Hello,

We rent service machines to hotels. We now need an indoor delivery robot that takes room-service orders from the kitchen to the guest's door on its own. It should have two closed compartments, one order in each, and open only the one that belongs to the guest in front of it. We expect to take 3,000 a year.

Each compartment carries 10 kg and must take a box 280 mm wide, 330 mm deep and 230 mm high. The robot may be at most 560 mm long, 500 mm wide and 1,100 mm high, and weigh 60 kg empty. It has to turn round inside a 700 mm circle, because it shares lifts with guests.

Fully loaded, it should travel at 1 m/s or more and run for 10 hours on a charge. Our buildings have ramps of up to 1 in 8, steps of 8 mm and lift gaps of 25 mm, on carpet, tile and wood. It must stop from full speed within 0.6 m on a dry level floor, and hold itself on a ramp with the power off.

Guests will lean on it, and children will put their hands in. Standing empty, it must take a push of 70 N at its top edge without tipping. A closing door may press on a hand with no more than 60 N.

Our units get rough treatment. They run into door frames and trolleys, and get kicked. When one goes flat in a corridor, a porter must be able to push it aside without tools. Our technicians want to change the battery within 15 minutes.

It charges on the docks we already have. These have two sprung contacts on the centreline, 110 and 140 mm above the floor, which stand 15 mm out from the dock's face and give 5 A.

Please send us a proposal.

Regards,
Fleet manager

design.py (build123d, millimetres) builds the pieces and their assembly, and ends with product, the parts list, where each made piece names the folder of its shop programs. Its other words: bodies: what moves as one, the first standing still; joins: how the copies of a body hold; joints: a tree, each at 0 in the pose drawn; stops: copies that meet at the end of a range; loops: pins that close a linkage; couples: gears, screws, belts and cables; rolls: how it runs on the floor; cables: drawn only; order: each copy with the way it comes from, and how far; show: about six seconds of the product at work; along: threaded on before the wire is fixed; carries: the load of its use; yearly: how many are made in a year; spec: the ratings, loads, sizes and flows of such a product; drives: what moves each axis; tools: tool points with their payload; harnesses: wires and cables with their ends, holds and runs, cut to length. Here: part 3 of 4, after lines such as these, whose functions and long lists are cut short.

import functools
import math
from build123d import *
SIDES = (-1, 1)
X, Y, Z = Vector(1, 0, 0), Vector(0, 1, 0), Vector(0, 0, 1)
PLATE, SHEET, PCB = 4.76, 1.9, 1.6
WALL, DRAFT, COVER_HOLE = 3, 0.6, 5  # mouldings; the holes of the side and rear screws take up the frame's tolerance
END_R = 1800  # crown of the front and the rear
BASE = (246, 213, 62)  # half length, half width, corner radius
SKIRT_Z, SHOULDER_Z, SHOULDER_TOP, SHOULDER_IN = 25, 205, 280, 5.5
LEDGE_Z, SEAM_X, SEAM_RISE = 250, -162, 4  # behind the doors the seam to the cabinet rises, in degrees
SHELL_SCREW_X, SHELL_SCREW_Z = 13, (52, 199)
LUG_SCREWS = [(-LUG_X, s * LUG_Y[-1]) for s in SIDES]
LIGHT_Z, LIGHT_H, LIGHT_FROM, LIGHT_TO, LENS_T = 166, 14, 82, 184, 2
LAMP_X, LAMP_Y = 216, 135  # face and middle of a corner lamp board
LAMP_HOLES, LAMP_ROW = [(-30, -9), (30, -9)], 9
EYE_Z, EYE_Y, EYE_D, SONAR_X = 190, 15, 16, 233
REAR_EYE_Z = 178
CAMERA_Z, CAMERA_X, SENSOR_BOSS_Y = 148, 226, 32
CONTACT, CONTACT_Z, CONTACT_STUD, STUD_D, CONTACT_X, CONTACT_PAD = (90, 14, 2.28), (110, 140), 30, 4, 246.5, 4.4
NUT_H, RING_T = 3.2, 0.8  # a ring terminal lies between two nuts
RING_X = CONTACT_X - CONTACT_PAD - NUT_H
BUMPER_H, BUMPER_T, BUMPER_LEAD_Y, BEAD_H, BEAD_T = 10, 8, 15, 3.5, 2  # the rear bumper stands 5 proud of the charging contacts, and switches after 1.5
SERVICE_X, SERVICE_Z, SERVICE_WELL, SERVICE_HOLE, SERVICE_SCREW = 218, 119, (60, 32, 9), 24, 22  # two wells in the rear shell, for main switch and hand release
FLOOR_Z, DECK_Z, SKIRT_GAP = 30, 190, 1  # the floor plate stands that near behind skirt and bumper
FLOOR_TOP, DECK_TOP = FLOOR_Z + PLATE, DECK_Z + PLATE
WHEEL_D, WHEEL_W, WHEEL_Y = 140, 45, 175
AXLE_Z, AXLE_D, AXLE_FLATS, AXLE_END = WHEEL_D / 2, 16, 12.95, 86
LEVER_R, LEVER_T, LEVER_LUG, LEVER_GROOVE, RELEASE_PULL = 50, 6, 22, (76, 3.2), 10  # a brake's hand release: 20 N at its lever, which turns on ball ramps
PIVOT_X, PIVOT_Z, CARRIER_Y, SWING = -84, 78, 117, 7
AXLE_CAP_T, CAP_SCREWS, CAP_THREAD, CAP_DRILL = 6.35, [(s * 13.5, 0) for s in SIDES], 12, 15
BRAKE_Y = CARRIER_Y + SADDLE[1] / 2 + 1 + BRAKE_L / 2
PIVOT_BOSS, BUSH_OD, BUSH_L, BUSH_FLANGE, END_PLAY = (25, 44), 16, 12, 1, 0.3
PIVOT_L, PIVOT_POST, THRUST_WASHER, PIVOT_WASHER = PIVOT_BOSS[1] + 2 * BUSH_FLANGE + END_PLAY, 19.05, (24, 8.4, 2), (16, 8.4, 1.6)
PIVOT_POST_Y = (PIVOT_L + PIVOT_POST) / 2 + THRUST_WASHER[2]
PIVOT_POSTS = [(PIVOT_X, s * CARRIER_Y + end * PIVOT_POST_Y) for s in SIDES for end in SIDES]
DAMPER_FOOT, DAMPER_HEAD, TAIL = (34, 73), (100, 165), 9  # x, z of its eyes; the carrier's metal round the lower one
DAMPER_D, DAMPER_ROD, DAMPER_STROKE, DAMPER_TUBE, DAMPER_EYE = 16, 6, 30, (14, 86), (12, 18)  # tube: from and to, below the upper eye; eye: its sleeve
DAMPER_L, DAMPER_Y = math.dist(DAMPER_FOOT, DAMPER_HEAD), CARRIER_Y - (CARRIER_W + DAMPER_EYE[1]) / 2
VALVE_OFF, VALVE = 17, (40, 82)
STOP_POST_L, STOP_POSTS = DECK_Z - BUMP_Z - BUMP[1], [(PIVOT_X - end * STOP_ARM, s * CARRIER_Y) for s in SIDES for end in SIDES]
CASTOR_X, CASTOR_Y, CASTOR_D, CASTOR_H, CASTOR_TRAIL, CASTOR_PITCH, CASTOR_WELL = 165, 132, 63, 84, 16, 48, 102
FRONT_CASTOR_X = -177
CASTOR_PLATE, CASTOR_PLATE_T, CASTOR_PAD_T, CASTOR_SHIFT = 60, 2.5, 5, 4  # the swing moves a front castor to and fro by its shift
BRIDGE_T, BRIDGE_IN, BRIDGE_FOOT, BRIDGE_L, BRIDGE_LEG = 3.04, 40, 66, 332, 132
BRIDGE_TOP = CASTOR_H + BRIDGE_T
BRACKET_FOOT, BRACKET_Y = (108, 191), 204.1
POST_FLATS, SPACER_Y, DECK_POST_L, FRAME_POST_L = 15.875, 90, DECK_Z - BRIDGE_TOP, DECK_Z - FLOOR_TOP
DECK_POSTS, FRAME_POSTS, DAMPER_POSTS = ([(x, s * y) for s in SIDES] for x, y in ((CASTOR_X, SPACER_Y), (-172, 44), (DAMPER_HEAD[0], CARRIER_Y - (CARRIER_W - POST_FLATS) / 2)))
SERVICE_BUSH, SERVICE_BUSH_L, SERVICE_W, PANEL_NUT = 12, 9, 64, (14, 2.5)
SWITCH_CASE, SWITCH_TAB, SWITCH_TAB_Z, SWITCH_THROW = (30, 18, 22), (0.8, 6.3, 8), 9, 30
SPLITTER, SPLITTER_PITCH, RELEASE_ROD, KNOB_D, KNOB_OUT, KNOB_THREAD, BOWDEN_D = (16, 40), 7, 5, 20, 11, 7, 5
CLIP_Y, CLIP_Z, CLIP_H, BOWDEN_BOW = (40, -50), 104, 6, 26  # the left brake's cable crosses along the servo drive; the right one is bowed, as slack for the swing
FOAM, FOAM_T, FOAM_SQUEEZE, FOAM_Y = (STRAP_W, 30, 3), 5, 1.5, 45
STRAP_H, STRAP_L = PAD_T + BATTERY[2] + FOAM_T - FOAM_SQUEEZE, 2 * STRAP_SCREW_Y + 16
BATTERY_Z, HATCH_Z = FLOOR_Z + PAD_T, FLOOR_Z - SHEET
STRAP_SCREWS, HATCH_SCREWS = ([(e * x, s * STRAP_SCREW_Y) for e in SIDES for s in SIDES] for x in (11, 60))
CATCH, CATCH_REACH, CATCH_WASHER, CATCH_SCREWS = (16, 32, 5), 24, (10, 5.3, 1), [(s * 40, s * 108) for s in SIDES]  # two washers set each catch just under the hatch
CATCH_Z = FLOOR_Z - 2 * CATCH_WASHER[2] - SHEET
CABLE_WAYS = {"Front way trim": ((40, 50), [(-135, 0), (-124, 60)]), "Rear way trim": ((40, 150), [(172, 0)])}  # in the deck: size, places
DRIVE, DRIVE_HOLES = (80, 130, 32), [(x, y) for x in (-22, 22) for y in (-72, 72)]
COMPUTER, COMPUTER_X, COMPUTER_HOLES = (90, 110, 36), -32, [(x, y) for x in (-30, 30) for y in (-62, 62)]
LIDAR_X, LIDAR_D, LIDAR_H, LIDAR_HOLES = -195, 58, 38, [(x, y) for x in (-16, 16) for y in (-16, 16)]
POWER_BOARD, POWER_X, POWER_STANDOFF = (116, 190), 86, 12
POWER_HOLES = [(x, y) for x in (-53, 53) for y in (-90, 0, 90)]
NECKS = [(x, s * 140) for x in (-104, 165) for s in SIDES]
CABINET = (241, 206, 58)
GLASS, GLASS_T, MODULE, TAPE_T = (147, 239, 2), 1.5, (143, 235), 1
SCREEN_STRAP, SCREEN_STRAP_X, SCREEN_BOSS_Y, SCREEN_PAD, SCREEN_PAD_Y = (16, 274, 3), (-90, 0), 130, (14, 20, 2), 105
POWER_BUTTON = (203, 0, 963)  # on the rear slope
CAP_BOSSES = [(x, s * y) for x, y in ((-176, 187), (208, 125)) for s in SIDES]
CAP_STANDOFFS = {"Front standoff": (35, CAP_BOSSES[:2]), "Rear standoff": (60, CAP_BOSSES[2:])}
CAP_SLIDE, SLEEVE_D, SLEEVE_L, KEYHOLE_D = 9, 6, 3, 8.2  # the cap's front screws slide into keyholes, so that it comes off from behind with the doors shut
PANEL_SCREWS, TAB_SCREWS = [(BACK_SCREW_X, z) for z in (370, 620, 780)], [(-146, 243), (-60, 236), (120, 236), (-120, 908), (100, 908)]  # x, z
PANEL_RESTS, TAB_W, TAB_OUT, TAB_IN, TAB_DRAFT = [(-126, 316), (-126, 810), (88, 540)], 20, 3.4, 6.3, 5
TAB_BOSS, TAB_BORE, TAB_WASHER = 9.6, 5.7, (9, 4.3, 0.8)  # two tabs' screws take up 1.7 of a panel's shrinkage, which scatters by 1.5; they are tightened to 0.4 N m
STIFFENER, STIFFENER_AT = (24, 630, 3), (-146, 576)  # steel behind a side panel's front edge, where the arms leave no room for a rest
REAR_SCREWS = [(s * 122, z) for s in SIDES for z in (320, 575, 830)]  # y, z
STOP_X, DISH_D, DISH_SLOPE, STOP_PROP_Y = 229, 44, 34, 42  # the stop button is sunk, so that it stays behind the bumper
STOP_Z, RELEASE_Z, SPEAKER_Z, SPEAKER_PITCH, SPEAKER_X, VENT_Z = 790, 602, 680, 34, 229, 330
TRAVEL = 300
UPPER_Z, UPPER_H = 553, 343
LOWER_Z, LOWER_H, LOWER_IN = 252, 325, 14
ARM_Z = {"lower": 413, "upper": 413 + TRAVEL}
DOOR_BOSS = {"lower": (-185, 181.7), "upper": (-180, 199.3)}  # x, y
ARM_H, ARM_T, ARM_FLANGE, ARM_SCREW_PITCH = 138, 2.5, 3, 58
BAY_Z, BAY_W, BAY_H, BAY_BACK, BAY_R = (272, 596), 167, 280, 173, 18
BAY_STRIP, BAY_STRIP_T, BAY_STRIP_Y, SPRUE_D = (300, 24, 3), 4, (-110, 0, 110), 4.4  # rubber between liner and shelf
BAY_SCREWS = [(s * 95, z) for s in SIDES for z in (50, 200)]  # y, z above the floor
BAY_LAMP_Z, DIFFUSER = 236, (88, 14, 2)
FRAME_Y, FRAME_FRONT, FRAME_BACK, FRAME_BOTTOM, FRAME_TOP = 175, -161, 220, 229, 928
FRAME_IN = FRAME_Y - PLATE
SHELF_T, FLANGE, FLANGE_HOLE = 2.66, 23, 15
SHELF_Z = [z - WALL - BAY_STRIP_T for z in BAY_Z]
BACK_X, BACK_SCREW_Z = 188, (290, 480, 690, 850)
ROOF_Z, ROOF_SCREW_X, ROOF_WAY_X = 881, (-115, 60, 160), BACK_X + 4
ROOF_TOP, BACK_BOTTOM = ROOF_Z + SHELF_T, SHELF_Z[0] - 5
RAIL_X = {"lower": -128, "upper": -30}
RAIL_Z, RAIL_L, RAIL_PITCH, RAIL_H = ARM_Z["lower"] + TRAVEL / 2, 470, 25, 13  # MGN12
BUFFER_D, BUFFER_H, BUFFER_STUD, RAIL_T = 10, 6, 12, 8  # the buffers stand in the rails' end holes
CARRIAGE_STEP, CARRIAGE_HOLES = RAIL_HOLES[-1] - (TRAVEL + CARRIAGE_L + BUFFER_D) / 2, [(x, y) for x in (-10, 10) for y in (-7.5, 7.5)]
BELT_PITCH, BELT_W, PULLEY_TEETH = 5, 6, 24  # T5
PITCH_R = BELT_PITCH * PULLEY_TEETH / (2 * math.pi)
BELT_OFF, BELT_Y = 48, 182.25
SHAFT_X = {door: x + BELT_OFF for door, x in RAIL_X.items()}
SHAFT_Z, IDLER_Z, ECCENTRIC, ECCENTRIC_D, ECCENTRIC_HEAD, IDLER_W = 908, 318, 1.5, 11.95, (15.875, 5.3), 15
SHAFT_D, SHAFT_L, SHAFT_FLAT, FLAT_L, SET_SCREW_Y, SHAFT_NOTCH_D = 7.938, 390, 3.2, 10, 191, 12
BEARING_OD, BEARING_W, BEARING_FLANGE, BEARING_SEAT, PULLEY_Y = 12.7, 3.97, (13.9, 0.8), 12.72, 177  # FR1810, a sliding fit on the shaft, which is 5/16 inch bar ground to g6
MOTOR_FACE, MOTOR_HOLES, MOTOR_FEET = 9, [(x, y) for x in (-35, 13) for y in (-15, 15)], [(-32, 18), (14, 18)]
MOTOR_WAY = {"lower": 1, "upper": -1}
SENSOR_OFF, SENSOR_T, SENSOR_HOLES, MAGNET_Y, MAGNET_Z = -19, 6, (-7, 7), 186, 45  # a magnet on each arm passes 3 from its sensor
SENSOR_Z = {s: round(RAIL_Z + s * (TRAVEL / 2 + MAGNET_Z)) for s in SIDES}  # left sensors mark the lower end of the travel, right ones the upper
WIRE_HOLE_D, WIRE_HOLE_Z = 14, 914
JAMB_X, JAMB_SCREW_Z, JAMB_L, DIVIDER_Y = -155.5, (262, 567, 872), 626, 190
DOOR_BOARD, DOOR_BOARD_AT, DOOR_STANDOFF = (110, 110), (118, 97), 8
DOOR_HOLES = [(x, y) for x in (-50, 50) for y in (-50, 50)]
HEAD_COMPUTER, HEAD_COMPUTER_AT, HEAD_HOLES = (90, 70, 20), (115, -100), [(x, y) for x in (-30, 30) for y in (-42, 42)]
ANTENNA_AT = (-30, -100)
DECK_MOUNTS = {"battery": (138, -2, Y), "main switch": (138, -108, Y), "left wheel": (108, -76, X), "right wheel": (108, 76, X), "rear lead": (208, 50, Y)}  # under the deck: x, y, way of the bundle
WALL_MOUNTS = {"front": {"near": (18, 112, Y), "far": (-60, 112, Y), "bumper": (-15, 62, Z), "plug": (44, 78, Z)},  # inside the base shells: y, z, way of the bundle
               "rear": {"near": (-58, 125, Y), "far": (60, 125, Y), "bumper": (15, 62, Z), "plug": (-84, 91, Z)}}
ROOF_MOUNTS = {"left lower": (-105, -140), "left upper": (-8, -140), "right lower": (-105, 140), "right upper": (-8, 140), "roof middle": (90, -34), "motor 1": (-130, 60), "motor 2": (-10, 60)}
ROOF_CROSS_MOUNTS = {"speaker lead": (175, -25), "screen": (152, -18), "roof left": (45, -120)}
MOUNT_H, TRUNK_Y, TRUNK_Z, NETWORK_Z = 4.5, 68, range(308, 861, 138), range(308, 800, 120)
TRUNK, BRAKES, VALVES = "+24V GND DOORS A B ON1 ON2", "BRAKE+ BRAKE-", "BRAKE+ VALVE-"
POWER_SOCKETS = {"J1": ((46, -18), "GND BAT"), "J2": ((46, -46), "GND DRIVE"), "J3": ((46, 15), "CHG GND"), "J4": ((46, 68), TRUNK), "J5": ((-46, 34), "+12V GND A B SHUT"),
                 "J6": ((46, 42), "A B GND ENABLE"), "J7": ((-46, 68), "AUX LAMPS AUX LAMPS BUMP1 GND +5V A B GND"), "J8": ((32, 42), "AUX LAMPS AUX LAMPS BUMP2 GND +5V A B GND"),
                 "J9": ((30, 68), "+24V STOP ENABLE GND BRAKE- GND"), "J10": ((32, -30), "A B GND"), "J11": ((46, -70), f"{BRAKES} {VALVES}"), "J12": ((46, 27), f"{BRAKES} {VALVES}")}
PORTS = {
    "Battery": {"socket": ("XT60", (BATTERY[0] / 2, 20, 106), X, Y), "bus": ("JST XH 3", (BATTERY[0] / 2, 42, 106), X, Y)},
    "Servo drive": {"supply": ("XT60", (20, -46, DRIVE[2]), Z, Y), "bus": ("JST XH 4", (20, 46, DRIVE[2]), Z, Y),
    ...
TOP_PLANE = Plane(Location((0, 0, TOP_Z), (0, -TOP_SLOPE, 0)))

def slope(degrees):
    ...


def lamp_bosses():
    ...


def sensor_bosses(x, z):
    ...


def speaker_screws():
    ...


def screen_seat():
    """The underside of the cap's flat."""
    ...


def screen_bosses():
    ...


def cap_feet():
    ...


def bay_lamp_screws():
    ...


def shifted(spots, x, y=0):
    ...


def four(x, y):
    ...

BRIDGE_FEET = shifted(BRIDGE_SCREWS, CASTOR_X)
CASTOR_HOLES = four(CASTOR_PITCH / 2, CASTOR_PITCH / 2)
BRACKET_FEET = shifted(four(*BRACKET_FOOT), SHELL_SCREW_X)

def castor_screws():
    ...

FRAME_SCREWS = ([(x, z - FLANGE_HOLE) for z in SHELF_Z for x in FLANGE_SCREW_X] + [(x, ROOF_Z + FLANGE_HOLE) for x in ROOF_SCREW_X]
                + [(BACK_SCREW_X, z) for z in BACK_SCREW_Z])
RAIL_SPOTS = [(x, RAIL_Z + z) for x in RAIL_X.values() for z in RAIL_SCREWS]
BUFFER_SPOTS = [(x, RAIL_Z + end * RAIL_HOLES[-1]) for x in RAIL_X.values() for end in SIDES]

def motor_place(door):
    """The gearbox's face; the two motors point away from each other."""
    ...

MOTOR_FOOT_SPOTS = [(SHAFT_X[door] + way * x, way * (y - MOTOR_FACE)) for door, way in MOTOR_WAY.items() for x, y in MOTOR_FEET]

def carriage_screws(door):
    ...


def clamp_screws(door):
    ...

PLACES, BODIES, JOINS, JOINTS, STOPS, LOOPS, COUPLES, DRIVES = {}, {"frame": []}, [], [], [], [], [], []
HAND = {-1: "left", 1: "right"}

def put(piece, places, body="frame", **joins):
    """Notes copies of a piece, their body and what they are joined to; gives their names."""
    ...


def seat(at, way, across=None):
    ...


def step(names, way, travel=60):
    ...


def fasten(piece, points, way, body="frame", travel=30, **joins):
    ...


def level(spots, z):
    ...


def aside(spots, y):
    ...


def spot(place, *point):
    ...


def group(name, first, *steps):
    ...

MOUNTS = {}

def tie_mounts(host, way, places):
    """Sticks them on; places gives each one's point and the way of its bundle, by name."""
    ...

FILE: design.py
def castor(name, x, y, body):
    top, axle = Pos(x, y, CASTOR_H), (x + CASTOR_TRAIL, y, CASTOR_D / 2)
    JOINTS.append({"name": name, "type": "hinge", "on": body, "moves": name, "at": top.position, "axis": Z})
    JOINTS.append({"name": f"{name} wheel", "type": "hinge", "on": name, "moves": f"{name} wheel", "at": axle, "axis": Y})
    return step(put("Castor plate", [top], body) + put("Castor fork", [top], name) + put("Castor wheel", [seat(axle, Y)], f"{name} wheel"), -Z)


def service_bracket(s):
    """On the left the main switch, which is on with its lever up; on the right the knob that frees both brakes, and locks by a quarter turn."""
    y = s * CASTOR_Y
    bracket, back = put("Service bracket", [Pos(0, y, BRIDGE_TOP)]), seat((SERVICE_X - SHEET, y, SERVICE_Z), X, Z)
    if s < 0:
        ball = back * Pos(0, 0, SERVICE_BUSH_L - 2)
        unit, knob = put("Main switch", [back]) + put("Switch lever", [ball * Rot(0, SWITCH_THROW / 2, 0)], "main switch"), []
        JOINTS.append({"name": "main switch", "type": "hinge", "on": "frame", "moves": "main switch", "at": ball.position, "axis": Y, "range": [0, SWITCH_THROW], "holds_by": unit})
    else:
        unit = put("Hand release", [back]) + put("Release rod", [back], "hand release")
        knob = [step(put("Release knob", [back * Pos(0, 0, KNOB_OUT)], "hand release"), X)]
        JOINTS.append({"name": "hand release", "type": "slide", "on": "frame", "moves": "hand release", "at": back.position, "axis": X, "range": [0, RELEASE_PULL], "holds_by": unit})
        STOPS.extend({"joint": "hand release", "at": at, "between": unit} for at in (0, RELEASE_PULL))
    name = f"{HAND[s]} service bracket"
    return [group(name, bracket, fasten("Clinch nut", [spot(back, 0, end * SERVICE_SCREW, 0) for end in SIDES], -X, press=bracket[0]),
                  step(unit, -X), fasten("Panel nut", [(SERVICE_X, y, SERVICE_Z)], X), *knob), step([f"@{name}"], Z)]


def rear_castors():
    """The bridge with its two castors, the deck posts, the service brackets and the servo drive."""
    bridge, drive = put("Castor bridge", [Pos(CASTOR_X, 0, FLOOR_TOP)]), shifted(DRIVE_HOLES, CASTOR_X)
    ahead, behind = (shifted([p for p in castor_screws() if p[0] * end > 0], CASTOR_X) for end in SIDES)
    return [group("rear castors", bridge, fasten("Clinch nut", level(drive, CASTOR_H), -Z, press=bridge[0]),
                  step(put("Deck post", [Pos(*p, BRIDGE_TOP) for p in DECK_POSTS]), Z), fasten("Screw M6x12", level(DECK_POSTS, CASTOR_H), -Z),
                  *[castor(f"rear {HAND[s]} castor", CASTOR_X, s * CASTOR_Y, "frame") for s in SIDES],
                  fasten("Screw M5x14", level(ahead, CASTOR_H - CASTOR_PLATE_T), -Z, travel=100), fasten("Lock nut", level(ahead, BRIDGE_TOP), Z), *service_bracket(-1), *service_bracket(1),
                  fasten("Screw M5x16", level(behind, CASTOR_H - CASTOR_PLATE_T), -Z, travel=100), fasten("Lock nut", level(behind, BRIDGE_TOP + SHEET), Z),
                  step(put("Servo drive", [Pos(CASTOR_X, 0, BRIDGE_TOP)]), Z, 130), fasten("Screw M4x8", level(drive, BRIDGE_TOP + 2), Z),
                  step(put("Cable clip", [seat((CASTOR_X - DRIVE[0] / 2, y, CLIP_Z), -X, Y) for y in CLIP_Y], glue="Servo drive-1"), -X)),
            step(["@rear castors"], Z, 100), fasten("Screw M5x8", level(BRIDGE_FEET, FLOOR_TOP + BRIDGE_T), Z)]


def damper(s):
    """Between a rocker's tail and the post behind it, with the valve on its upper side."""
    name, swing = f"{HAND[s]} damper", f"{HAND[s]} suspension"
    foot, head = (Vector(x, s * DAMPER_Y, z) for x, z in (DAMPER_FOOT, DAMPER_HEAD))
    along = (foot - head).normalized()
    place = seat(head, along, Y.cross(along))
    unit = put("Damper", [place], name) + put("Damper rod", [place], f"{name} rod")
    eyes = put("Damper eye", [seat(head, Y)]) + put("Damper eye", [seat(foot, Y)], swing)
    JOINTS.append({"name": name, "type": "hinge", "on": "frame", "moves": name, "at": head, "axis": Y})
    JOINTS.append({"name": f"{name} rod", "type": "slide", "on": name, "moves": f"{name} rod", "at": head, "axis": along, "range": [-DAMPER_STROKE / 2, DAMPER_STROKE / 2]})
    LOOPS.append({"between": [f"{name} rod", swing], "at": foot, "axis": Y})
    return [step(unit + eyes, Y * -s), *[fasten("Screw M6x30", [at - Y * (s * DAMPER_EYE[1] / 2)], Y * -s, body, 40) for at, body in ((head, "frame"), (foot, swing))]]

def rocker(s):
    """A wheel carrier with its hub motor and front castor, between two posts that join floor and deck."""
    swing, wheel, lever, y, out = f"{HAND[s]} suspension", f"{HAND[s]} wheel", f"{HAND[s]} brake lever", s * CARRIER_Y, Y * s
    pivot, hub, bolts = Vector(PIVOT_X, y, PIVOT_Z), seat((0, s * WHEEL_Y, AXLE_Z), out, X * -s), shifted(CASTOR_HOLES, FRONT_CASTOR_X, y)
    JOINTS.append({"name": swing, "type": "hinge", "on": "frame", "moves": swing, "at": pivot, "axis": Y, "range": [-SWING, SWING], "holds_by": "load"})
    JOINTS.append({"name": wheel, "type": "hinge", "on": swing, "moves": wheel, "at": hub.position, "axis": -Y})
    JOINTS.append({"name": lever, "type": "hinge", "on": swing, "moves": lever, "at": (0, s * BRAKE_Y, AXLE_Z), "axis": Y})
    carrier = put("Wheel carrier", [Pos(0, y, 0)], swing)
    motor = put("Hub stator", [hub], swing) + put("Hub rotor", [hub], wheel) + put("Hub tyre", [hub], wheel) + put("Brake lever", [hub * Pos(0, 0, BRAKE_Y - WHEEL_Y)], lever)
    COUPLES.append({"follows": lever, "drive": "hand release", "ratio": math.degrees(1 / LEVER_R), "cable": True})
    # 1.2 m/s; loaded, each motor gives 2 N m to gain 0.5 m/s a second and 4.1 on 8 degrees, where its 5 N m brake holds 3.4
    DRIVES.append({"joint": wheel, "by": motor[:2], "rated": 5, "peak": 9, "speed": 984, "brake": True})
    face = pivot + out * (PIVOT_POST_Y + PIVOT_POST / 2)
    return [group(f"{HAND[s]} rocker", carrier, *[fasten("Bush", [pivot + Y * (end * PIVOT_BOSS[1] / 2)], Y * end, swing, press=carrier[0]) for end in SIDES],
                  castor(f"front {HAND[s]} castor", FRONT_CASTOR_X, y, swing), fasten("Screw M5x16", level(bolts, CASTOR_H - CASTOR_PLATE_T), -Z, swing, 100), fasten("Lock nut", level(bolts, CASTOR_H + CASTOR_PAD_T), Z, swing),
                  fasten("Pivot sleeve", [pivot], out, travel=60), *[fasten("Thrust washer", [pivot + Y * (end * PIVOT_L / 2)], Y * end) for end in SIDES],
                  *[step(put(f"{name} pivot post", [Pos(PIVOT_X, y + end * s * PIVOT_POST_Y, FLOOR_TOP)]), out * end) for name, end in (("Inner", -1), ("Outer", 1))],
                  fasten("Washer M8", [face], out), fasten("Cap screw M8x90", [face + out * PIVOT_WASHER[2]], out, travel=100),
                  step(motor, -Z, 100), step(put("Axle cap", [Pos(0, y, AXLE_Z - AXLE_D / 2 - AXLE_CAP_T)], swing), -Z, 100),
                  fasten("Cap screw M6x16", level(shifted(CAP_SCREWS, 0, y), AXLE_Z - AXLE_D / 2 - AXLE_CAP_T), -Z, swing, 100)),
            step([f"@{HAND[s]} rocker"], Z, 220), fasten("Screw M6x16", level([p for p in PIVOT_POSTS if p[1] * s > 0], FLOOR_Z), -Z), *damper(s)]


def bump_stops():
    """Two for each rocker, on posts under the deck."""
    steps = [step(put("Stop post", [Pos(*p, DECK_Z - STOP_POST_L) for p in STOP_POSTS]), -Z), fasten("Screw M6x16", level(STOP_POSTS, DECK_TOP), Z), fasten("Bump stop", level(STOP_POSTS, DECK_Z - STOP_POST_L), -Z)]
    ends = [(f"{HAND[s]} suspension", end * SWING, f"Wheel carrier-{k}") for k, s in enumerate(SIDES, 1) for end in SIDES]
    STOPS.extend({"joint": joint, "at": at, "between": [carrier, stop]} for (joint, at, carrier), stop in zip(ends, steps[-1]["put"]))
    return steps


def side_bracket(s):
    bracket = put("Side bracket", [Location((SHELL_SCREW_X, s * BRACKET_Y, FLOOR_TOP), (0, 0, 90 - 90 * s))])
    return [group(f"{HAND[s]} bracket", bracket, step(put("Standoff M4x6", [seat((SHELL_SCREW_X, s * BRACKET_Y, z), Y * s) for z in SHELL_SCREW_Z], press=bracket[0]), Y * -s)),
            step([f"@{HAND[s]} bracket"], Y * s), fasten("Screw M4x6", level([p for p in BRACKET_FEET if p[1] * s > 0], FLOOR_TOP + SHEET), Z)]


def chassis():
    steps = [{"put": put("Floor plate", [Pos(0, 0, FLOOR_Z)])}, *rear_castors(), *side_bracket(-1), *side_bracket(1),
             *[step(put(name, [Pos(*p, FLOOR_TOP) for p in spots]), Z) for name, spots in (("Frame post", FRAME_POSTS), ("Damper post", DAMPER_POSTS))],
             fasten("Screw M6x16", level(FRAME_POSTS + DAMPER_POSTS, FLOOR_Z), -Z), *rocker(-1), *rocker(1)]
    board_z = DECK_Z + POWER_STANDOFF
    return steps + [group("deck", put("Deck plate", [Pos(0, 0, DECK_Z)]),
                          step(put("Standoff M3x12", [Pos(*p, DECK_Z) for p in shifted(POWER_HOLES, POWER_X)], press="Deck plate-1"), -Z),
                          *[{"put": put(name, [Pos(*p, DECK_Z) for p in spots], glue="Deck plate-1"), "in_place": "wound"} for name, (_, spots) in CABLE_WAYS.items()],  # strip that is pushed on all round the edge
                          tie_mounts("Deck plate-1", Z, {"deck right": ((-62, 81, DECK_TOP), X), "deck left": ((50, -110, DECK_TOP), X)}),
                          tie_mounts("Deck plate-1", -Z, {name: ((x, y, DECK_Z), along) for name, (x, y, along) in DECK_MOUNTS.items()}),
                          step(put("Neck post", [Pos(*p, DECK_TOP) for p in NECKS]), Z), fasten("Screw M6x16", level(NECKS, DECK_Z), -Z),
                          step(put("Lidar", [Pos(LIDAR_X, 0, DECK_TOP)]), Z), fasten("Screw M3x10", level(shifted(LIDAR_HOLES, LIDAR_X), DECK_Z), -Z),
                          step(put("Navigation computer", [Pos(COMPUTER_X, 0, DECK_TOP)]), Z, 100), fasten("Screw M4x8", level(shifted(COMPUTER_HOLES, COMPUTER_X), DECK_TOP + 2), Z),
                          step(put("Power board", [Pos(POWER_X, 0, board_z)]), Z, 100), fasten("Screw M3x6", level(shifted(POWER_HOLES, POWER_X), board_z + PCB), Z),
                          *bump_stops()),
                    step(["@deck"], Z, 230), fasten("Screw M6x16", level(FRAME_POSTS + DAMPER_POSTS + PIVOT_POSTS + DECK_POSTS, DECK_TOP), Z)]


def battery():
    """The pack is strapped to its hatch, goes in from below, and is plugged in from behind, over the servo drive."""
    tray, strap = put("Battery tray", [Pos(0, 0, HATCH_Z)]), put("Battery strap", [Pos(0, 0, FLOOR_Z)])
    foam = put("Battery foam", [Pos(0, s * FOAM_Y, FLOOR_Z + STRAP_H - FOAM_T) for s in SIDES], glue=strap[0])
    return [group("strap", strap, step(foam, -Z, 160)),
            group("pack", tray, fasten("Clinch nut", level(STRAP_SCREWS, HATCH_Z), -Z, press=tray[0]), step(put("Battery pad", [Pos(x, 0, FLOOR_Z) for x in (-60, 60)], glue=tray[0]), Z),
                  step(put("Battery", [Pos(0, 0, BATTERY_Z)]), Z), step(["@strap"], Z, 160), fasten("Screw M4x6", level(STRAP_SCREWS, FLOOR_Z + SHEET), Z)),
            step(["@pack"], -Z, 170), fasten("Screw M5x8", level(HATCH_SCREWS, HATCH_Z), -Z),
            *[fasten("Washer M5", level(CATCH_SCREWS, z), -Z) for z in (FLOOR_Z, FLOOR_Z - CATCH_WASHER[2])],
            step(put("Hatch catch", [Location((s * abs(x), y, CATCH_Z), (0, 0, 90 - 90 * s)) for s, (x, y) in zip(SIDES, CATCH_SCREWS)]), -Z), fasten("Screw M5x14", level(CATCH_SCREWS, CATCH_Z), -Z)]


def door_motor(door):
    place, way = motor_place(door), MOTOR_WAY[door]
    motor = put("Door motor", [place]) + put("Door motor output", [place], f"{door} shaft")
    DRIVES.append({"joint": f"{door} door", "by": motor, "rated": 40, "peak": 40, "speed": 120, "brake": True})  # the driver limits the motor's 52 N to 40, and a door that is held backs off; the brake is the self-locking worm
    return [group(f"{door} motor", put("Motor bracket", [place]), step(motor, Y * -way), fasten("Screw M4x8", [spot(place, *p, SHEET) for p in MOTOR_HOLES], Y * way)),
            step([f"@{door} motor"], Z), fasten("Screw M4x8", [spot(place, x, SHAFT_Z - ROOF_TOP - SHEET, z) for x, z in MOTOR_FEET], Z)]


def cabinet_frame():
    def nuts(spots, t, sheet):
        return [fasten("Clinch nut", aside(spots, s * (FRAME_IN - t)), Y * -s, press=sheet) for s in SIDES]

    def screws(spots):
        return [fasten("Screw M4x10", aside(spots, s * FRAME_Y), Y * s) for s in SIDES]
    floor, middle, top, rear = FRAME_SCREWS[:3], FRAME_SCREWS[3:6], FRAME_SCREWS[6:9], FRAME_SCREWS[9:]
    shelves = put("Shelf", [seat((0, 0, z), -Z, X) for z in SHELF_Z])
    steps = [group("cabinet floor", shelves[:1], *nuts(floor, SHELF_T, shelves[0]), tie_mounts(shelves[0], -Z, {"under floor": ((140, -80, SHELF_Z[0] - SHELF_T), X)})),
             step(["@cabinet floor"], Z), fasten("Screw M6x12", level(NECKS, SHELF_Z[0]), Z)]
    steps += [step(put("Side plate", [seat((0, y, 0), -Y, X)]), Y * s) for s, y in zip(SIDES, (-FRAME_IN, FRAME_Y))] + screws(floor)
    steps += [group("shelf", shelves[1:], *nuts(middle, SHELF_T, shelves[1])), step(["@shelf"], -X, 400), *screws(middle)]
    steps += [group("back plate", put("Back plate", [seat((BACK_X, 0, 0), X, Z)]), *nuts(rear, SHEET, "Back plate-1"),
                    fasten("Clinch nut", [(BACK_X, *p) for p in REAR_SCREWS], -X, press="Back plate-1"),
                    step(put("Edge trim", [seat((BACK_X + SHEET / 2, 0, BACK_BOTTOM), -Z, Y)], glue="Back plate-1"), -Z),
                    *[tie_mounts("Back plate-1", X, {f"{name} {k}": ((BACK_X + SHEET, y, z), Z) for k, z in enumerate(heights, 1)})
                      for name, y, heights in (("trunk", TRUNK_Y, TRUNK_Z), ("network", -TRUNK_Y, NETWORK_Z))]), step(["@back plate"], X), *screws(rear)]
    board, computer, board_z = shifted(DOOR_HOLES, *DOOR_BOARD_AT), shifted(HEAD_HOLES, *HEAD_COMPUTER_AT), ROOF_Z + DOOR_STANDOFF
    return steps + [group("roof", put("Roof", [Pos(0, 0, ROOF_Z)]), *nuts(top, SHELF_T, "Roof-1"), fasten("Clinch nut", level(MOTOR_FOOT_SPOTS + computer, ROOF_Z), -Z, press="Roof-1"),
                          step(put("Standoff M3x8", [Pos(*p, ROOF_Z) for p in board], press="Roof-1"), -Z),
                          step(put("Door board", [Pos(*DOOR_BOARD_AT, board_z)]), Z), fasten("Screw M3x6", level(board, board_z + PCB), Z),
                          step(put("Screen computer", [Pos(*HEAD_COMPUTER_AT, ROOF_TOP)]), Z), fasten("Screw M4x8", level(computer, ROOF_TOP + 2), Z),
                          step(put("Antenna", [Pos(*ANTENNA_AT, ROOF_TOP)], glue="Roof-1"), Z), step(put("Edge trim", [seat((ROOF_WAY_X, 0, ROOF_Z + SHELF_T / 2), X, Y)], glue="Roof-1"), X),
                          tie_mounts("Roof-1", Z, {name: ((x, y, ROOF_TOP), along) for mounts, along in ((ROOF_MOUNTS, X), (ROOF_CROSS_MOUNTS, Y)) for name, (x, y) in mounts.items()})),
                    step(["@roof"], Z), *screws(top), *door_motor("lower"), *door_motor("upper")]


def door_gear(door):
    """Rails, cross shaft, pulleys, belts and end sensors of one door. Each rail is set against a gauge on the plate's front edge; the shaft draws out after its three set screws."""
    leaf, shaft, rail_x, x = f"{door} door", f"{door} shaft", RAIL_X[door], SHAFT_X[door]
    bar = put("Cross shaft", [seat((x, 0, SHAFT_Z), Z, Y)], shaft)
    travel = [0, TRAVEL] if door == "lower" else [-TRAVEL, 0]
    JOINTS.append({"name": leaf, "type": "slide", "on": "frame", "moves": leaf, "at": [rail_x, 0, ARM_Z[door]], "axis": Z, "range": travel})
    JOINTS.append({"name": shaft, "type": "hinge", "on": "frame", "moves": shaft, "at": [x, 0, SHAFT_Z], "axis": Y})
    steps = [step(bar, Y, 420)]
    for s, plate in zip(SIDES, ("Side plate-1", "Side plate-2")):
        out, face, idler = Y * s, s * FRAME_Y, f"{door} {HAND[s]} idler"
        bearing = seat((x, face, SHAFT_Z), out)
        carriages = put("Carriage", [seat((rail_x, face, ARM_Z[door] + end * CARRIAGE_STEP), out, X) for end in SIDES], leaf)
        buffers = fasten("Buffer", aside([p for p in BUFFER_SPOTS if p[0] == rail_x], face + s * RAIL_T), out)
        pulley = put("Pulley", [seat((x, s * PULLEY_Y, SHAFT_Z), out, Z)], shaft)
        wheel = put("Idler", [seat((x, s * PULLEY_Y, IDLER_Z), out, Z)], idler)
        belt = put("Belt", [seat((x, s * BELT_Y, (SHAFT_Z + IDLER_Z) / 2), out, X)])
        steps += [step(put("Rail", [seat((rail_x, face, RAIL_Z), out, X)]), out), fasten("Cap screw M3x8", aside([p for p in RAIL_SPOTS if p[0] == rail_x], face + s * 3.5), out),
                  {"put": carriages, "path": [[0, 0, RAIL_Z + RAIL_L / 2 + 75 - ARM_Z[door]], list(out * 60)]}, buffers,
                  fasten("Grommet", [(rail_x + SENSOR_OFF, face, WIRE_HOLE_Z)], out, snap=plate),
                  step(put("End sensor", [seat((rail_x + SENSOR_OFF, face, SENSOR_Z[s]), out, X)]), out), fasten("Screw M3x10", [(rail_x + SENSOR_OFF, face + s * SENSOR_T, SENSOR_Z[s] + v) for v in SENSOR_HOLES], out),
                  step(put("Bearing outer", [bearing]) + put("Bearing inner", [bearing], shaft), out), step(pulley, out),
                  step(put("Idler race", [seat((x, face, IDLER_Z), out)]) + wheel, out), step(put("Idler eccentric", [seat((x, face + s * IDLER_W, IDLER_Z), out, X)]), out),
                  fasten("Screw M5x25", [(x + ECCENTRIC, face + s * (IDLER_W + ECCENTRIC_HEAD[1]), IDLER_Z)], out, travel=40),
                  {"put": belt, "in_place": "wound"}]  # the endless belt is looped over both wheels before the eccentric goes in
        JOINTS.append({"name": idler, "type": "hinge", "on": "frame", "moves": idler, "at": [x, s * BELT_Y, IDLER_Z], "axis": Y})
        pulled = {"drive": leaf, "ratio": 360 / (BELT_PITCH * PULLEY_TEETH), "belt": belt[0]}
        clamp = [belt[0].replace("Belt", "Belt clamp")]
        COUPLES.extend([{"follows": idler, "between": clamp + wheel, **pulled}, {"follows": shaft, "between": clamp + pulley, **pulled}])
        if s < 0:
            STOPS.extend({"joint": leaf, "at": at, "between": pair} for at, *pair in zip(travel, carriages, buffers["put"]))
    return steps + [fasten("Set screw", [(x, y, SHAFT_Z + SHAFT_FLAT + 5) for y in (-SET_SCREW_Y, 0, SET_SCREW_Y)], Z, shaft)]


def bay(name, floor):
    liner = put("Bay liner", [Pos(0, 0, floor)])
    strips = put("Bay strip", [Pos(0, y, floor - WALL - BAY_STRIP_T) for y in BAY_STRIP_Y], glue=liner[0])
    return [group(name, liner, step(strips, -Z), step(put("Bay sill", [Pos(0, 0, floor)], glue=liner[0]), -X),
                  step(put("Diffuser", [seat((BAY_BACK, 0, floor + BAY_LAMP_Z), -X, Y)], glue=liner[0]), -X, 420),
                  step(put("Lamp board", [seat((BACK_X + PCB, 0, floor + BAY_LAMP_Z - LAMP_ROW), -X, -Y)]), X),
                  fasten("Tapping screw 2.9x9.5", [(BACK_X + PCB, y, floor + z) for y, z in bay_lamp_screws()], X)),
            step([f"@{name}"], -X, 440), fasten("Tapping screw 3.9x13", [(BACK_X + SHEET, y, floor + z) for y, z in BAY_SCREWS], X)]


def hung_door(door, bottom):
    """The lower leaf goes on with its arms, whose screws lie inside it; the upper leaf is screwed to arms that are in place."""
    leaf, (x, y), z, face = f"{door} door", DOOR_BOSS[door], ARM_Z[door], FRAME_Y + RAIL_H
    bosses = [(s * y, z + k * ARM_SCREW_PITCH) for s in SIDES for k in (-1, 0, 1)]
    panel = put(leaf.capitalize(), [Pos(0, 0, bottom)], leaf)
    inserts = fasten("Insert M3", [(x, *p) for p in bosses], X, leaf, press=panel[0])  # knurled and set with heat
    clamps = [step(put("Belt clamp", [seat((SHAFT_X[door] - PITCH_R, s * face, z), Y * s, X)], leaf), Y * s) for s in SIDES]
    arms = put(f"{door.title()} arm", [seat((0, 0, z), Z * s, X) for s in SIDES], leaf)
    magnets = [put("Magnet", [seat((RAIL_X[door] + SENSOR_OFF, s * MAGNET_Y, z + s * MAGNET_Z), Y * -s)], leaf, glue=arm) for arm, s in zip(arms, SIDES)]
    fitted = [group(arm.lower(), [arm], step(magnet, Y * -s)) for arm, magnet, s in zip(arms, magnets, SIDES)]
    leaf_screws = fasten("Cap screw M3x8", [(x + ARM_FLANGE, *p) for p in bosses], X, leaf, travel=440)
    arm_screws = [fasten(piece, aside(shifted(spots, 0, z), s * (face + t)), Y * s, leaf) for s in SIDES
                  for piece, spots, t in (("Screw M3x6", carriage_screws(door), ARM_FLANGE), ("Tapping screw 2.9x9.5", clamp_screws(door), ARM_T))]
    if door == "lower":
        return [*clamps, *fitted, group(leaf, panel, inserts, *[step([f"@{arm.lower()}"], X) for arm in arms], leaf_screws), step([f"@{leaf}"], -X, 200), *arm_screws]
    return [*clamps, *fitted, *[step([f"@{arm.lower()}"], Y * s) for arm, s in zip(arms, SIDES)], *arm_screws, group(leaf, panel, inserts), step([f"@{leaf}"], -X, 100), leaf_screws]


def jambs():
    return [move for s in SIDES for move in (step(put("Door jamb", [seat((0, 0, JAMB_SCREW_Z[1]), Z * s, X)]), Y * s), fasten("Screw M3x6", [(JAMB_X, s * (FRAME_Y + 2), JAMB_SCREW_Z[1])], Y * s))]


def dividers():
    ends = [(JAMB_X, z) for z in JAMB_SCREW_Z[::2]]
    return [move for s in SIDES for move in (fasten("Spacer", aside(ends, s * (FRAME_Y + 2)), Y * s), step(put("Slot divider", [seat((JAMB_X, s * DIVIDER_Y, JAMB_SCREW_Z[1]), Y * s, X)]), Y * s),
                                             fasten("Screw M3x20", aside(ends, s * (DIVIDER_Y + SHEET)), Y * s))]


def top():
    """The display is taped under the cap's window and held by two straps."""
    cap, tape, under = put("Top cap", [Pos()]), screen_seat() * Pos(0, 0, -TAPE_T), -TOP_PLANE.z_dir
    glass, straps = tape * Pos(0, 0, -GLASS_T), []
    for x, _, z in screen_bosses()[::2]:
        strap, = put("Screen strap", [Pos(x, 0, z - SHEET)])
        straps += [group(strap.lower(), [strap], step(put("Screen pad", [Pos(x, s * SCREEN_PAD_Y, z) for s in SIDES], glue=strap), Z)), step([f"@{strap.lower()}"], -Z, 90)]
    return [group("cap", cap, fasten("Insert M4", cap_feet(), -Z, press=cap[0]),  # knurled and set with heat
                  *[step(put(name, [Pos(*p, ROOF_TOP) for p in spots]), -Z) for name, (_, spots) in CAP_STANDOFFS.items()],
                  fasten("Sleeve", level(CAP_BOSSES[:2], ROOF_TOP), -Z), fasten("Screw M4x10", level(CAP_BOSSES[:2], ROOF_TOP - SLEEVE_L), -Z),
                  step(put("Screen tape", [tape], glue=cap[0]), under, 100), step(put("Screen glass", [glass], glue="Screen tape-1") + put("Display", [glass]), -Z, 100),
                  *straps, fasten("Tapping screw 2.9x9.5", [Vector(p) - Z * SHEET for p in screen_bosses()], -Z, travel=90),
                  fasten("Push button", [POWER_BUTTON], Z, travel=60), fasten("Button nut", [Vector(POWER_BUTTON) - Z * 2.5], -Z, travel=90)),
            {"put": ["@cap"], "path": [X * -CAP_SLIDE, Z * 80]}, fasten("Screw M4x8", level(CAP_BOSSES[2:], ROOF_Z), -Z)]


def hung_panel(s):
    name, (x, z), inside = f"{HAND[s]} panel", STIFFENER_AT, CABINET[1] - WALL
    panel = put(name.capitalize(), [Pos()])
    return [group(name, panel, step(put("Panel stiffener", [seat((x, s * inside, z), Y * -s, X)], glue=panel[0]), Y * -s)), step([f"@{name}"], Y * s, 90),
            {"put": put("Tapping screw 3.9x16", [seat(p, Y * -s) for p in aside(PANEL_SCREWS, s * (FRAME_IN - SHEET))]), "path": [[0, s * -40, 0], [60, 0, 0]]},
            fasten("Washer M4", aside(TAB_SCREWS, s * (inside - TAB_OUT)), Y * s), fasten("Screw M4x30", aside(TAB_SCREWS, s * (inside - TAB_OUT + TAB_WASHER[2])), Y * s, travel=50)]


def rear_panel():
    dish = seat((STOP_X, 0, STOP_Z), X)
    stop = put("Stop button", [dish]) + put("Stop head", [dish], press="Stop button-1")  # one bought unit, whose head has a stroke of 4 and turns to let go
    return [group("rear panel", put("Rear panel", [Pos()]), step(stop, X), fasten("Push button", [(CABINET[0], 0, RELEASE_Z)], X),
                  fasten("Button nut", [(STOP_X - WALL, 0, STOP_Z), (CABINET[0] - WALL, 0, RELEASE_Z)], -X, travel=60), step(put("Speaker", [seat((SPEAKER_X, 0, SPEAKER_Z), X, Y)]), -X),
                  fasten("Tapping screw 2.9x9.5", [Vector(p) - X * PCB for p in speaker_screws()], -X)),
            step(["@rear panel"], X, 80), fasten("Screw M4x8", [(BACK_X + SHEET + WALL, *p) for p in REAR_SCREWS], X, travel=70)]


def end_wall(end, y, z):
    """A point on the inside of a base shell's crowned end, and the way off the wall there."""
    way = Vector(-end * math.sqrt((END_R - WALL) ** 2 - y ** 2), -y).normalized()
    return Vector(end * (BASE[0] - END_R), 0, z) - way * (END_R - WALL), way


LOOM_AFTER = {}


def base_half(name, end):
    """A shell with all that it carries; its loom goes in before the nuts that clamp the charging leads."""
    turn, out, eyes = Rot(0, 0, 90 + 90 * end), X * end, EYE_Z if end < 0 else REAR_EYE_Z
    shell = put(f"{name.title()} shell", [turn])

    def screws(points):
        return fasten("Tapping screw 2.9x9.5", [spot(turn, x + PCB, y, z) for x, y, z in points], -out)
    steps = [step(put("Light lens", [turn * Location((0, 0, LIGHT_Z), (roll, 0, 0)) for roll in (0, 180)], glue=shell[0]), out, 80),
             step(put("Lamp board", [turn * seat((PCB - LAMP_X, s * LAMP_Y, LIGHT_Z - LAMP_ROW), -X, -Y) for s in SIDES]), -out, 260), screws(lamp_bosses()),
             step(put("Sonar", [turn * seat((-SONAR_X, 0, eyes), -X, Y)]), -out, 280), screws(sensor_bosses(SONAR_X, eyes)), step(put("Bumper", [turn], glue=shell[0]), out, 260)]
    if end < 0:
        steps += [step(put("Camera bezel", [seat((1 - BASE[0], 0, CAMERA_Z), -X, -Z)], glue=shell[0]), -X), step(put("Camera window", [seat((5 - BASE[0], 0, CAMERA_Z), X)], glue="Camera bezel-1"), X, 280),
                  step(put("Camera", [seat((-CAMERA_X, 0, CAMERA_Z), -X, Y)]), X, 280), screws(sensor_bosses(CAMERA_X, CAMERA_Z))]
    else:
        for z in CONTACT_Z:
            bar, studs = put("Charging contact", [seat((CONTACT_X, 0, z), X, Y)]), [(s * CONTACT_STUD, z) for s in SIDES]
            steps += [step(bar, X), step(put("Stud", [seat((CONTACT_X + CONTACT[2], *p), -X) for p in studs], press=bar[0]), X), fasten("Nut M4", [(CONTACT_X - CONTACT_PAD, *p) for p in studs], -X)]
    for key, (y, z, along) in WALL_MOUNTS[name].items():
        at, way = end_wall(end, y, z)
        steps.append(tie_mounts(shell[0], way, {f"{name} {key}": (at, along)}))
    LOOM_AFTER[name] = steps[-1]["put"][0]
    if end > 0:
        steps.append(fasten("Nut M4", [(RING_X - RING_T, CONTACT_STUD, z) for z in CONTACT_Z], -X))
    way_out = [out * 10, out * 290 + Z * 290 * slope(SEAM_RISE) * min(end, 0)]  # the front half follows the seam
    fixing = (level(LUG_SCREWS, FLOOR_Z - WALL), -Z) if end < 0 else ([(SERVICE_X + WALL, y + v, SERVICE_Z) for y, v in four(CASTOR_Y, SERVICE_SCREW)], X)
    return [group(f"{name} shell", shell, *steps), {"put": [f"@{name} shell"], "path": way_out}, fasten("Screw M4x8", *fixing)]


ORDER = [*chassis(), *cabinet_frame(), *door_gear("lower"), *door_gear("upper"), *bay("lower bay", BAY_Z[0]), *bay("upper bay", BAY_Z[1]),
         *jambs(), *hung_door("lower", LOWER_Z), *dividers(), *hung_door("upper", UPPER_Z), *hung_panel(-1), *hung_panel(1), *top(), *rear_panel(),
         *base_half("front", -1), *battery(), *base_half("rear", 1),
         *[fasten("Screw M4x8", [(SHELL_SCREW_X, s * (BASE[1] - SHELL_SCREW_X * slope(DRAFT)), z) for z in SHELL_SCREW_Z], Y * s) for s in SIDES]]


def release_cables():
    """Bowden cables: each sheath runs from the hand release to a brake's rear lug, and its wire from the rod to the lever."""
    cables, z, clip_x, outlet_x = [], AXLE_Z + LEVER_R, CASTOR_X - DRIVE[0] / 2 - CLIP_H, SERVICE_X - SHEET - SPLITTER[1]
    for s in SIDES:
        y, outlet_y = s * BRAKE_Y, CASTOR_Y + s * SPLITTER_PITCH / 2
        across = [*(["frame", (clip_x, v, CLIP_Z), -Y] for v in (*CLIP_Y, -DAMPER_Y)), ["frame", (DAMPER_HEAD[0] - 30, y, z - 4), -X]]
        bow = [["frame", (DAMPER_HEAD[0], (y + outlet_y) / 2, z + BOWDEN_BOW), -X]]
        sheath = [["frame", (outlet_x, outlet_y, SERVICE_Z), -X], *(across if s < 0 else bow), [f"{HAND[s]} suspension", (LEVER_LUG + LEVER_T / 2, y, z), -X]]
        wire = [["hand release", (outlet_x + RELEASE_PULL + 2, outlet_y, SERVICE_Z), -X], *sheath, [f"{HAND[s]} brake lever", (0, y, z), -X]]
        cables += [{"d": BOWDEN_D, "finish": "black plastic", "through": sheath}, {"d": 1.5, "finish": "steel", "through": wire}]
    return cables


# ---------------------------------------------------------------- wiring
# BAT    25.6 V from the pack, which has a 20 A fuse of its own, through the main switch; 15 A fuse on the power board. The dock charges it with 5 A through the contacts, a 7.5 A fuse and a diode.
# DRIVE  BAT behind the drive relay, which closes after a precharge, 12 A: servo drive, and from it both hub motors with their Hall sensors and encoders.
# DOORS  DRIVE behind a 2 A fuse, up the trunk: the door motors on their bridges, which limit each to 0.64 A.
# BRAKE  BAT behind a 2 A fuse, 1.2 A with the dampers: lifts both spring brakes, by two transistors in series while the robot travels or, on or off, while the release button is held.
#        That button shares no return with the relays. Without power the hand release frees the brakes; the controller tries them against the motors before each trip.
# VALVE- BRAKE- behind a transistor of its own, 0.25 A: opens both dampers, only while the brakes are lifted; the controller can shut them earlier.
# +24V   BAT behind a 3 A fuse and the main relay: the converters of both boards, 1.3 A. The power button pulls the relay in; the controller holds it until the computers are down.
# +12V   power board, 1.3 A: navigation computer (lidar and camera on its USB). Door board, 1 A: screen computer (display, speaker).
# AUX    +12V behind a 0.5 A fuse on each board: corner lamps, 0.24 A; bay lamps and end sensors, 0.2 A.
# +5V    a regulator on each board, 80 mA: controllers, sonars, door encoders, and the bumpers, whose end resistors show a broken lead.
# A, B   RS485 from the navigation computer to both boards, the servo drive, the sonars and the pack's charge counter; Ethernet joins the two computers.
# Stop   One contact of the button opens ENABLE, and the drive brakes to rest in 0.3 to 0.5 m while a closing door backs off; on ramps the speed is held to 0.8 m/s for that, and to 0.4 downhill. The other opens STOP,
#        and 0.8 s later a timer drops the drive relay and the brakes, whatever the controller does.

HARNESSES = []
COLOURS = {"GND": "black", "+12V": "yellow", "AUX": "yellow", "+5V": "orange", "DOORS": "brown", "A": "blue", "B": "green", "U": "yellow", "V": "green", "W": "blue", **dict.fromkeys(("PACK", "BAT", "DRIVE", "CHG", "+24V", "BRAKE+"), "red")}
POWER, DOOR = "Power board-1", "Door board-1"


def harness(name, after, ends, runs, wires=(), holds=None, cables=()):
    HARNESSES.append({"name": name, "after": after, "ends": ends, "holds": holds or {}, "runs": runs, "wires": list(wires), "cables": list(cables)})


def socket(board, ref, **more):
    return {"board": board, "ref": ref, **more}


def plug(on, by, at, out, row, **more):
    return {"on": on, "by": by, "at": at, "out": out, "row": row, **more}


def port(copy, name="socket", **more):
    piece, number = copy.rsplit("-", 1)
    place, (kind, at, out, row) = PLACES[piece][int(number) - 1], PORTS[piece][name]
    return plug(copy, kind, spot(place, *at), spot(place, *out) - place.position, spot(place, *row) - place.position, **more)


def ties(d, *names):
    return {name: {"tie": copy, "at": at + way * (MOUNT_H + d / 2), "along": along} for name in names for copy, at, way, along in [MOUNTS[name]]}


def span(a, b):
    return round((MOUNTS[a][1] - MOUNTS[b][1]).length)


def leads(nets, start, first, end, size, amps, onto=1):
    """Wires from pin first of one end onward to pin onto of the other."""
    return [[net, f"{start}.{first + k}", f"{end}.{onto + k}", f"{size} {COLOURS.get(net, 'white')}", amps] for k, net in enumerate(nets.split()) if net != "-"]


def cable(kind, d, nets, start, end, first, onto=None):
    """A signal cable from pin first of one end onward, to the like pins of the other or from pin onto."""
    return {"kind": kind, "d": d, "from": start, "to": end, "cores": [[net, str(first + k), str((onto or first) + k), COLOURS.get(net, "white"), 0.05] for k, net in enumerate(nets.split())]}


def bus_pair(start, end, first, onto=None):
    return cable("2x0.14 twisted pair", 3.5, "A B", start, end, first, onto)


def post_tie(s, d):
    """On the inner flat of a front frame post."""
    x, y = FRAME_POSTS[s > 0]
    return {"post": {"tie": f"Frame post-{1 + (s > 0)}", "at": (x, y - s * (POST_FLATS + d) / 2, 140), "along": Z}}


def tied_along(name, heights):
    return [word for k in range(len(heights)) for word in (heights.step + 1, f"{name} {k + 1}")][1:]


def covered(cover, *via):
    return {"via": list(via), "cover": cover}


def ready_made(name, after, kind, d, start, end, via, holds=None):
    harness(name, after, {"a": start, "b": end}, [["a", *via, "b"]], holds=holds, cables=[{"kind": kind, "d": d, "from": "a", "to": "b"}])

def chassis_wiring():
    tabs = {name: plug("Main switch-1", "spade 6.3", spot(PLACES["Main switch"][0], s * SWITCH_TAB_Z, 0, -SWITCH_CASE[2] - SWITCH_TAB[2]), -X, Y) for name, s in (("in", -1), ("out", 1))}
    harness("Battery", "@deck", {"board": socket(POWER, "J1", keyed="pins"), "pack": port("Battery-1", keyed="pins", after="@pack"), **tabs, "board bus": socket(POWER, "J10"), "pack bus": port("Battery-1", "bus", after="@pack")},
            [["board", 150, (152, -18, 250), (174, -20, 225), (168, -26, 186), (148, -24, 176), "battery", 85, (138, 22, 168), (126, 22, 142), "pack"],
             covered("sleeve", "battery", span("battery", "main switch") + 3, "main switch"), ["main switch", 85, (142, -130, 160), "out"], ["main switch", 110, (136, -134, 145), "in"],
             covered("twisted", "board bus", 140, (132, -32, 232), (162, -34, 215), (160, -32, 184), "battery", 100, (134, 36, 168), "pack bus")],
            leads("GND", "board", 1, "pack", "AWG12 silicone", 14.5) + leads("BAT", "board", 2, "out", "AWG12 silicone", 14.5) + leads("PACK", "pack", 2, "in", "AWG12 silicone", 14.5)
            + leads("A B GND", "board bus", 1, "pack bus", "AWG26", 0.05), ties(9.4, "battery", "main switch"))
    harness("Drive supply", "@deck", {"board": socket(POWER, "J2", keyed="sleeves"), "drive": port("Servo drive-1", "supply")},
            [["board", 148, (150, -46, 244), (172, -46, 215), "drive"]], leads("GND DRIVE", "board", 1, "drive", "AWG14 silicone", 12))
    harness("Drive bus", "@deck", {"board": socket(POWER, "J6"), "drive": port("Servo drive-1", "bus")},
            [covered("twisted", "board", 140, (148, 38, 228), (168, 40, 205), "drive")], leads(POWER_SOCKETS["J6"][1], "board", 1, "drive", "AWG26", 0.05))
    for k, (s, ref) in enumerate(zip(SIDES, ("J11", "J12")), 1):
        mount, place = f"{HAND[s]} wheel", PLACES["Damper"][k - 1]
        valve = plug(f"Damper-{k}", "lead", spot(place, VALVE_OFF, 0, VALVE[0]), place.position - spot(place, 0, 0, 1), Y, pitch=2)
        harness(mount.capitalize(), "@deck",
                {"motor": plug(f"Hub stator-{k}", "lead", (0, s * (AXLE_END + 6), AXLE_Z + AXLE_D / 2), Z, X), "valve": valve, "drive": port("Servo drive-1", HAND[s], keyed="reach"), "brake": socket(POWER, ref, keyed="reach")},
                [covered("braid", "motor", 185, (4, s * 88, 130), (50, s * 78, 172), mount, 85, "drive"), ["valve", 75, (76, s * 90, 162), mount], [mount, 150, (165, s * 66, 182), (166, s * 62, 215), (135, s * 57, 232), "brake"]],
                leads("U V W", "motor", 1, "drive", "AWG18 silicone", 6) + leads(BRAKES, "motor", 13, "brake", "AWG24 silicone", 0.46) + leads(VALVES, "valve", 1, "brake", "AWG24 silicone", 0.13, 3), ties(9.2, mount),
                [cable("8x0.14 screened robot cable", 5.6, "+5V GND ENC_A ENC_B ENC_Z HALL_U HALL_V HALL_W", "motor", "drive", 4)])  # the screen takes pin 12
    harness("Computer", "@deck", {"board": socket(POWER, "J5"), "computer": port("Navigation computer-1", "supply")},
            [covered("twisted", "board", 135, (35, 50, 238), (-10, 80, 228), "computer")], leads(POWER_SOCKETS["J5"][1], "board", 1, "computer", "AWG22", 1))
    ready_made("Lidar", "@deck", "USB cable", 3, plug("Lidar-1", "lead", (LIDAR_X + LIDAR_D / 2, 0, DECK_TOP + 8), X, Y), port("Navigation computer-1", "lidar"), [75])
    ready_made("Camera", "@deck", "USB cable", 3, port("Navigation computer-1", "camera"), port("Camera-1"),
               [135, (-128, 12, 200), (-148, -14, 178), (-170, -32, 160), "post", 260, (-165, -30, 80), (-135, -22, 60), (-112, -12, 95), (-135, -2, 140)], post_tie(-1, 3))


def shell_wiring(name, end, k, ref, kind, to_sonar, way):
    """A base shell's loom ends in one plug. The lead that meets it follows way from the board, and lets the shell stand 200 off."""
    near, far, nets = f"{name} near", f"{name} far", POWER_SOCKETS[ref][1].split()
    mount, at, off, _ = MOUNTS[f"{name} plug"]

    def inline(out, other):
        return plug(mount, kind, at + off * (MOUNT_H + 5), out, Z.cross(off), mates=f"{name.title()} {other}.plug")
    loom = {"plug": inline(Z, "lead"), "far lamp": socket(f"Lamp board-{2 * k + 1}", "J1"), "near lamp": socket(f"Lamp board-{2 * k + 2}", "J1"), "sonar": port(f"Sonar-{k}"),
            "bumper": plug(f"Bumper-{k}", "lead", (end * (BASE[0] - 0.5), end * BUMPER_LEAD_Y, SKIRT_Z + 6), X * -end, Y, pitch=1.4)}
    loom_runs = [["plug", 42, near, span(near, far) + 3, far, 118, (end * 215, end * 88, 135), (end * 190, end * 116, 150), "far lamp"],
                 ["plug", 125, (end * 215, -end * 85, 135), (end * 190, -end * 116, 150), "near lamp"],
                 covered("sleeve", near, span(near, f"{name} bumper") + 16, f"{name} bumper", 36, "bumper"), [near, *to_sonar, "sonar"]]
    loom_wires = [w for pin, lamp in ((1, "near lamp"), (3, "far lamp")) for w in leads("AUX LAMPS>LAMP", "plug", pin, lamp, "AWG26", 0.06)]
    loom_wires += leads(" ".join(nets[4:6]), "plug", 5, "bumper", "AWG26", 0.01) + leads("+5V - - GND", "plug", 7, "sonar", "AWG26", 0.02)
    lead, lead_runs = {"board": socket(POWER, ref, keyed="reach"), "plug": inline(-Z, "shell")}, [covered("braid", "board", *way, "plug")]
    lead_wires = leads(" ".join("-" if net in ("A", "B") else net for net in nets), "board", 1, "plug", "AWG26", 0.06)
    if end > 0:
        lead["charge"] = socket(POWER, "J3")
        lead_runs.append(["charge", 160, (150, 10, 236), (176, 4, 205), (196, 8, 180), "rear lead"])
        lead_wires += leads("CHG GND", "charge", 1, "plug", "AWG18 silicone", 5, 11)
        for pin, net, stud, z in ((11, "CHG", "Stud-4", CONTACT_Z[1]), (12, "GND", "Stud-2", CONTACT_Z[0])):
            loom[stud] = plug(stud, "ring M4", (RING_X, CONTACT_STUD, z), -Y, -X)
            loom_runs.append([near, 85, (226, -25, z), stud])
            loom_wires += leads(net, "plug", pin, stud, "AWG18 silicone", 5)
    harness(f"{name.title()} lead", "@deck", lead, lead_runs, lead_wires, ties(7.2, "rear lead") if end > 0 else ties(6, "deck right") | post_tie(1, 6), [bus_pair("board", "plug", 8)])
    harness(f"{name.title()} shell", LOOM_AFTER[name], loom, loom_runs, loom_wires, ties(6.4, near) | ties(2.5, far, f"{name} bumper"), [bus_pair("plug", "sonar", 8, 2)])


def cabinet_wiring():
    harness("Trunk", "@upper motor",
            {"power": socket(POWER, "J4"), "buttons": socket(POWER, "J9"), "door": socket(DOOR, "J1"), "lamps": socket(DOOR, "J6"), "lower lamp": socket("Lamp board-1", "J1"), "upper lamp": socket("Lamp board-2", "J1"),
             "stop": port("Stop button-1"), "free": port("Push button-2", keyed="blue housing"),
             "audio": port("Screen computer-1", "audio"), "speaker": port("Speaker-1")},
            [["power", 140, (150, 72, 232), (195, 70, 255), "trunk 1"], ["buttons", 150, (135, 62, 242), (190, 64, 252), "trunk 1"], covered("braid", *tied_along("trunk", TRUNK_Z)),
             ["trunk 5", 100, (190, 72, 915), "door"], ["trunk 5", 115, (190, 90, 920), "lamps"], covered("twisted", "trunk 5", 130, (198, 50, 895), (178, 10, 893), "speaker lead", 65, (180, -60, 893), "audio"),
             ["trunk 2", 125, (215, 35, 495), "lower lamp"], ["trunk 5", 125, (215, 35, 825), "upper lamp"], ["trunk 4", 130, (198, 55, 765), (194, 20, 780), "stop"], ["trunk 3", 125, (203, 40, 622), "free"], ["trunk 4", 125, (210, 50, 660), "speaker"]],
            leads("+24V GND DOORS", "power", 1, "door", "AWG22", 2) + leads("ON1 ON2", "power", 6, "door", "AWG26", 0.02, 6) + leads("+24V STOP", "buttons", 1, "stop", "AWG22", 0.05) + leads("ENABLE GND", "buttons", 3, "stop", "AWG26", 0.01, 3)
            + leads("BRAKE- GND", "buttons", 5, "free", "AWG24", 1.2)
            + leads("AUX BAYS>LAMP", "lamps", 1, "lower lamp", "AWG26", 0.06) + leads("AUX BAYS>LAMP", "lamps", 3, "upper lamp", "AWG26", 0.06) + leads("SPK1 SPK2", "audio", 1, "speaker", "AWG26", 0.5),
            ties(7, *tied_along("trunk", TRUNK_Z)[::2]) | ties(2, "speaker lead"), [bus_pair("power", "door", 4)])
    ready_made("Network", "@upper motor", "Cat6", 4, port("Navigation computer-1", "network"), port("Screen computer-1", "network"),
               [115, (-15, -112, 206), "deck left", 125, (95, -108, 235), "under floor", 120, (185, -70, 250), (202, -68, 270), *tied_along("network", NETWORK_Z), 130, (210, -85, 865)],
               ties(4, "deck left", "under floor", *tied_along("network", NETWORK_Z)[::2]))
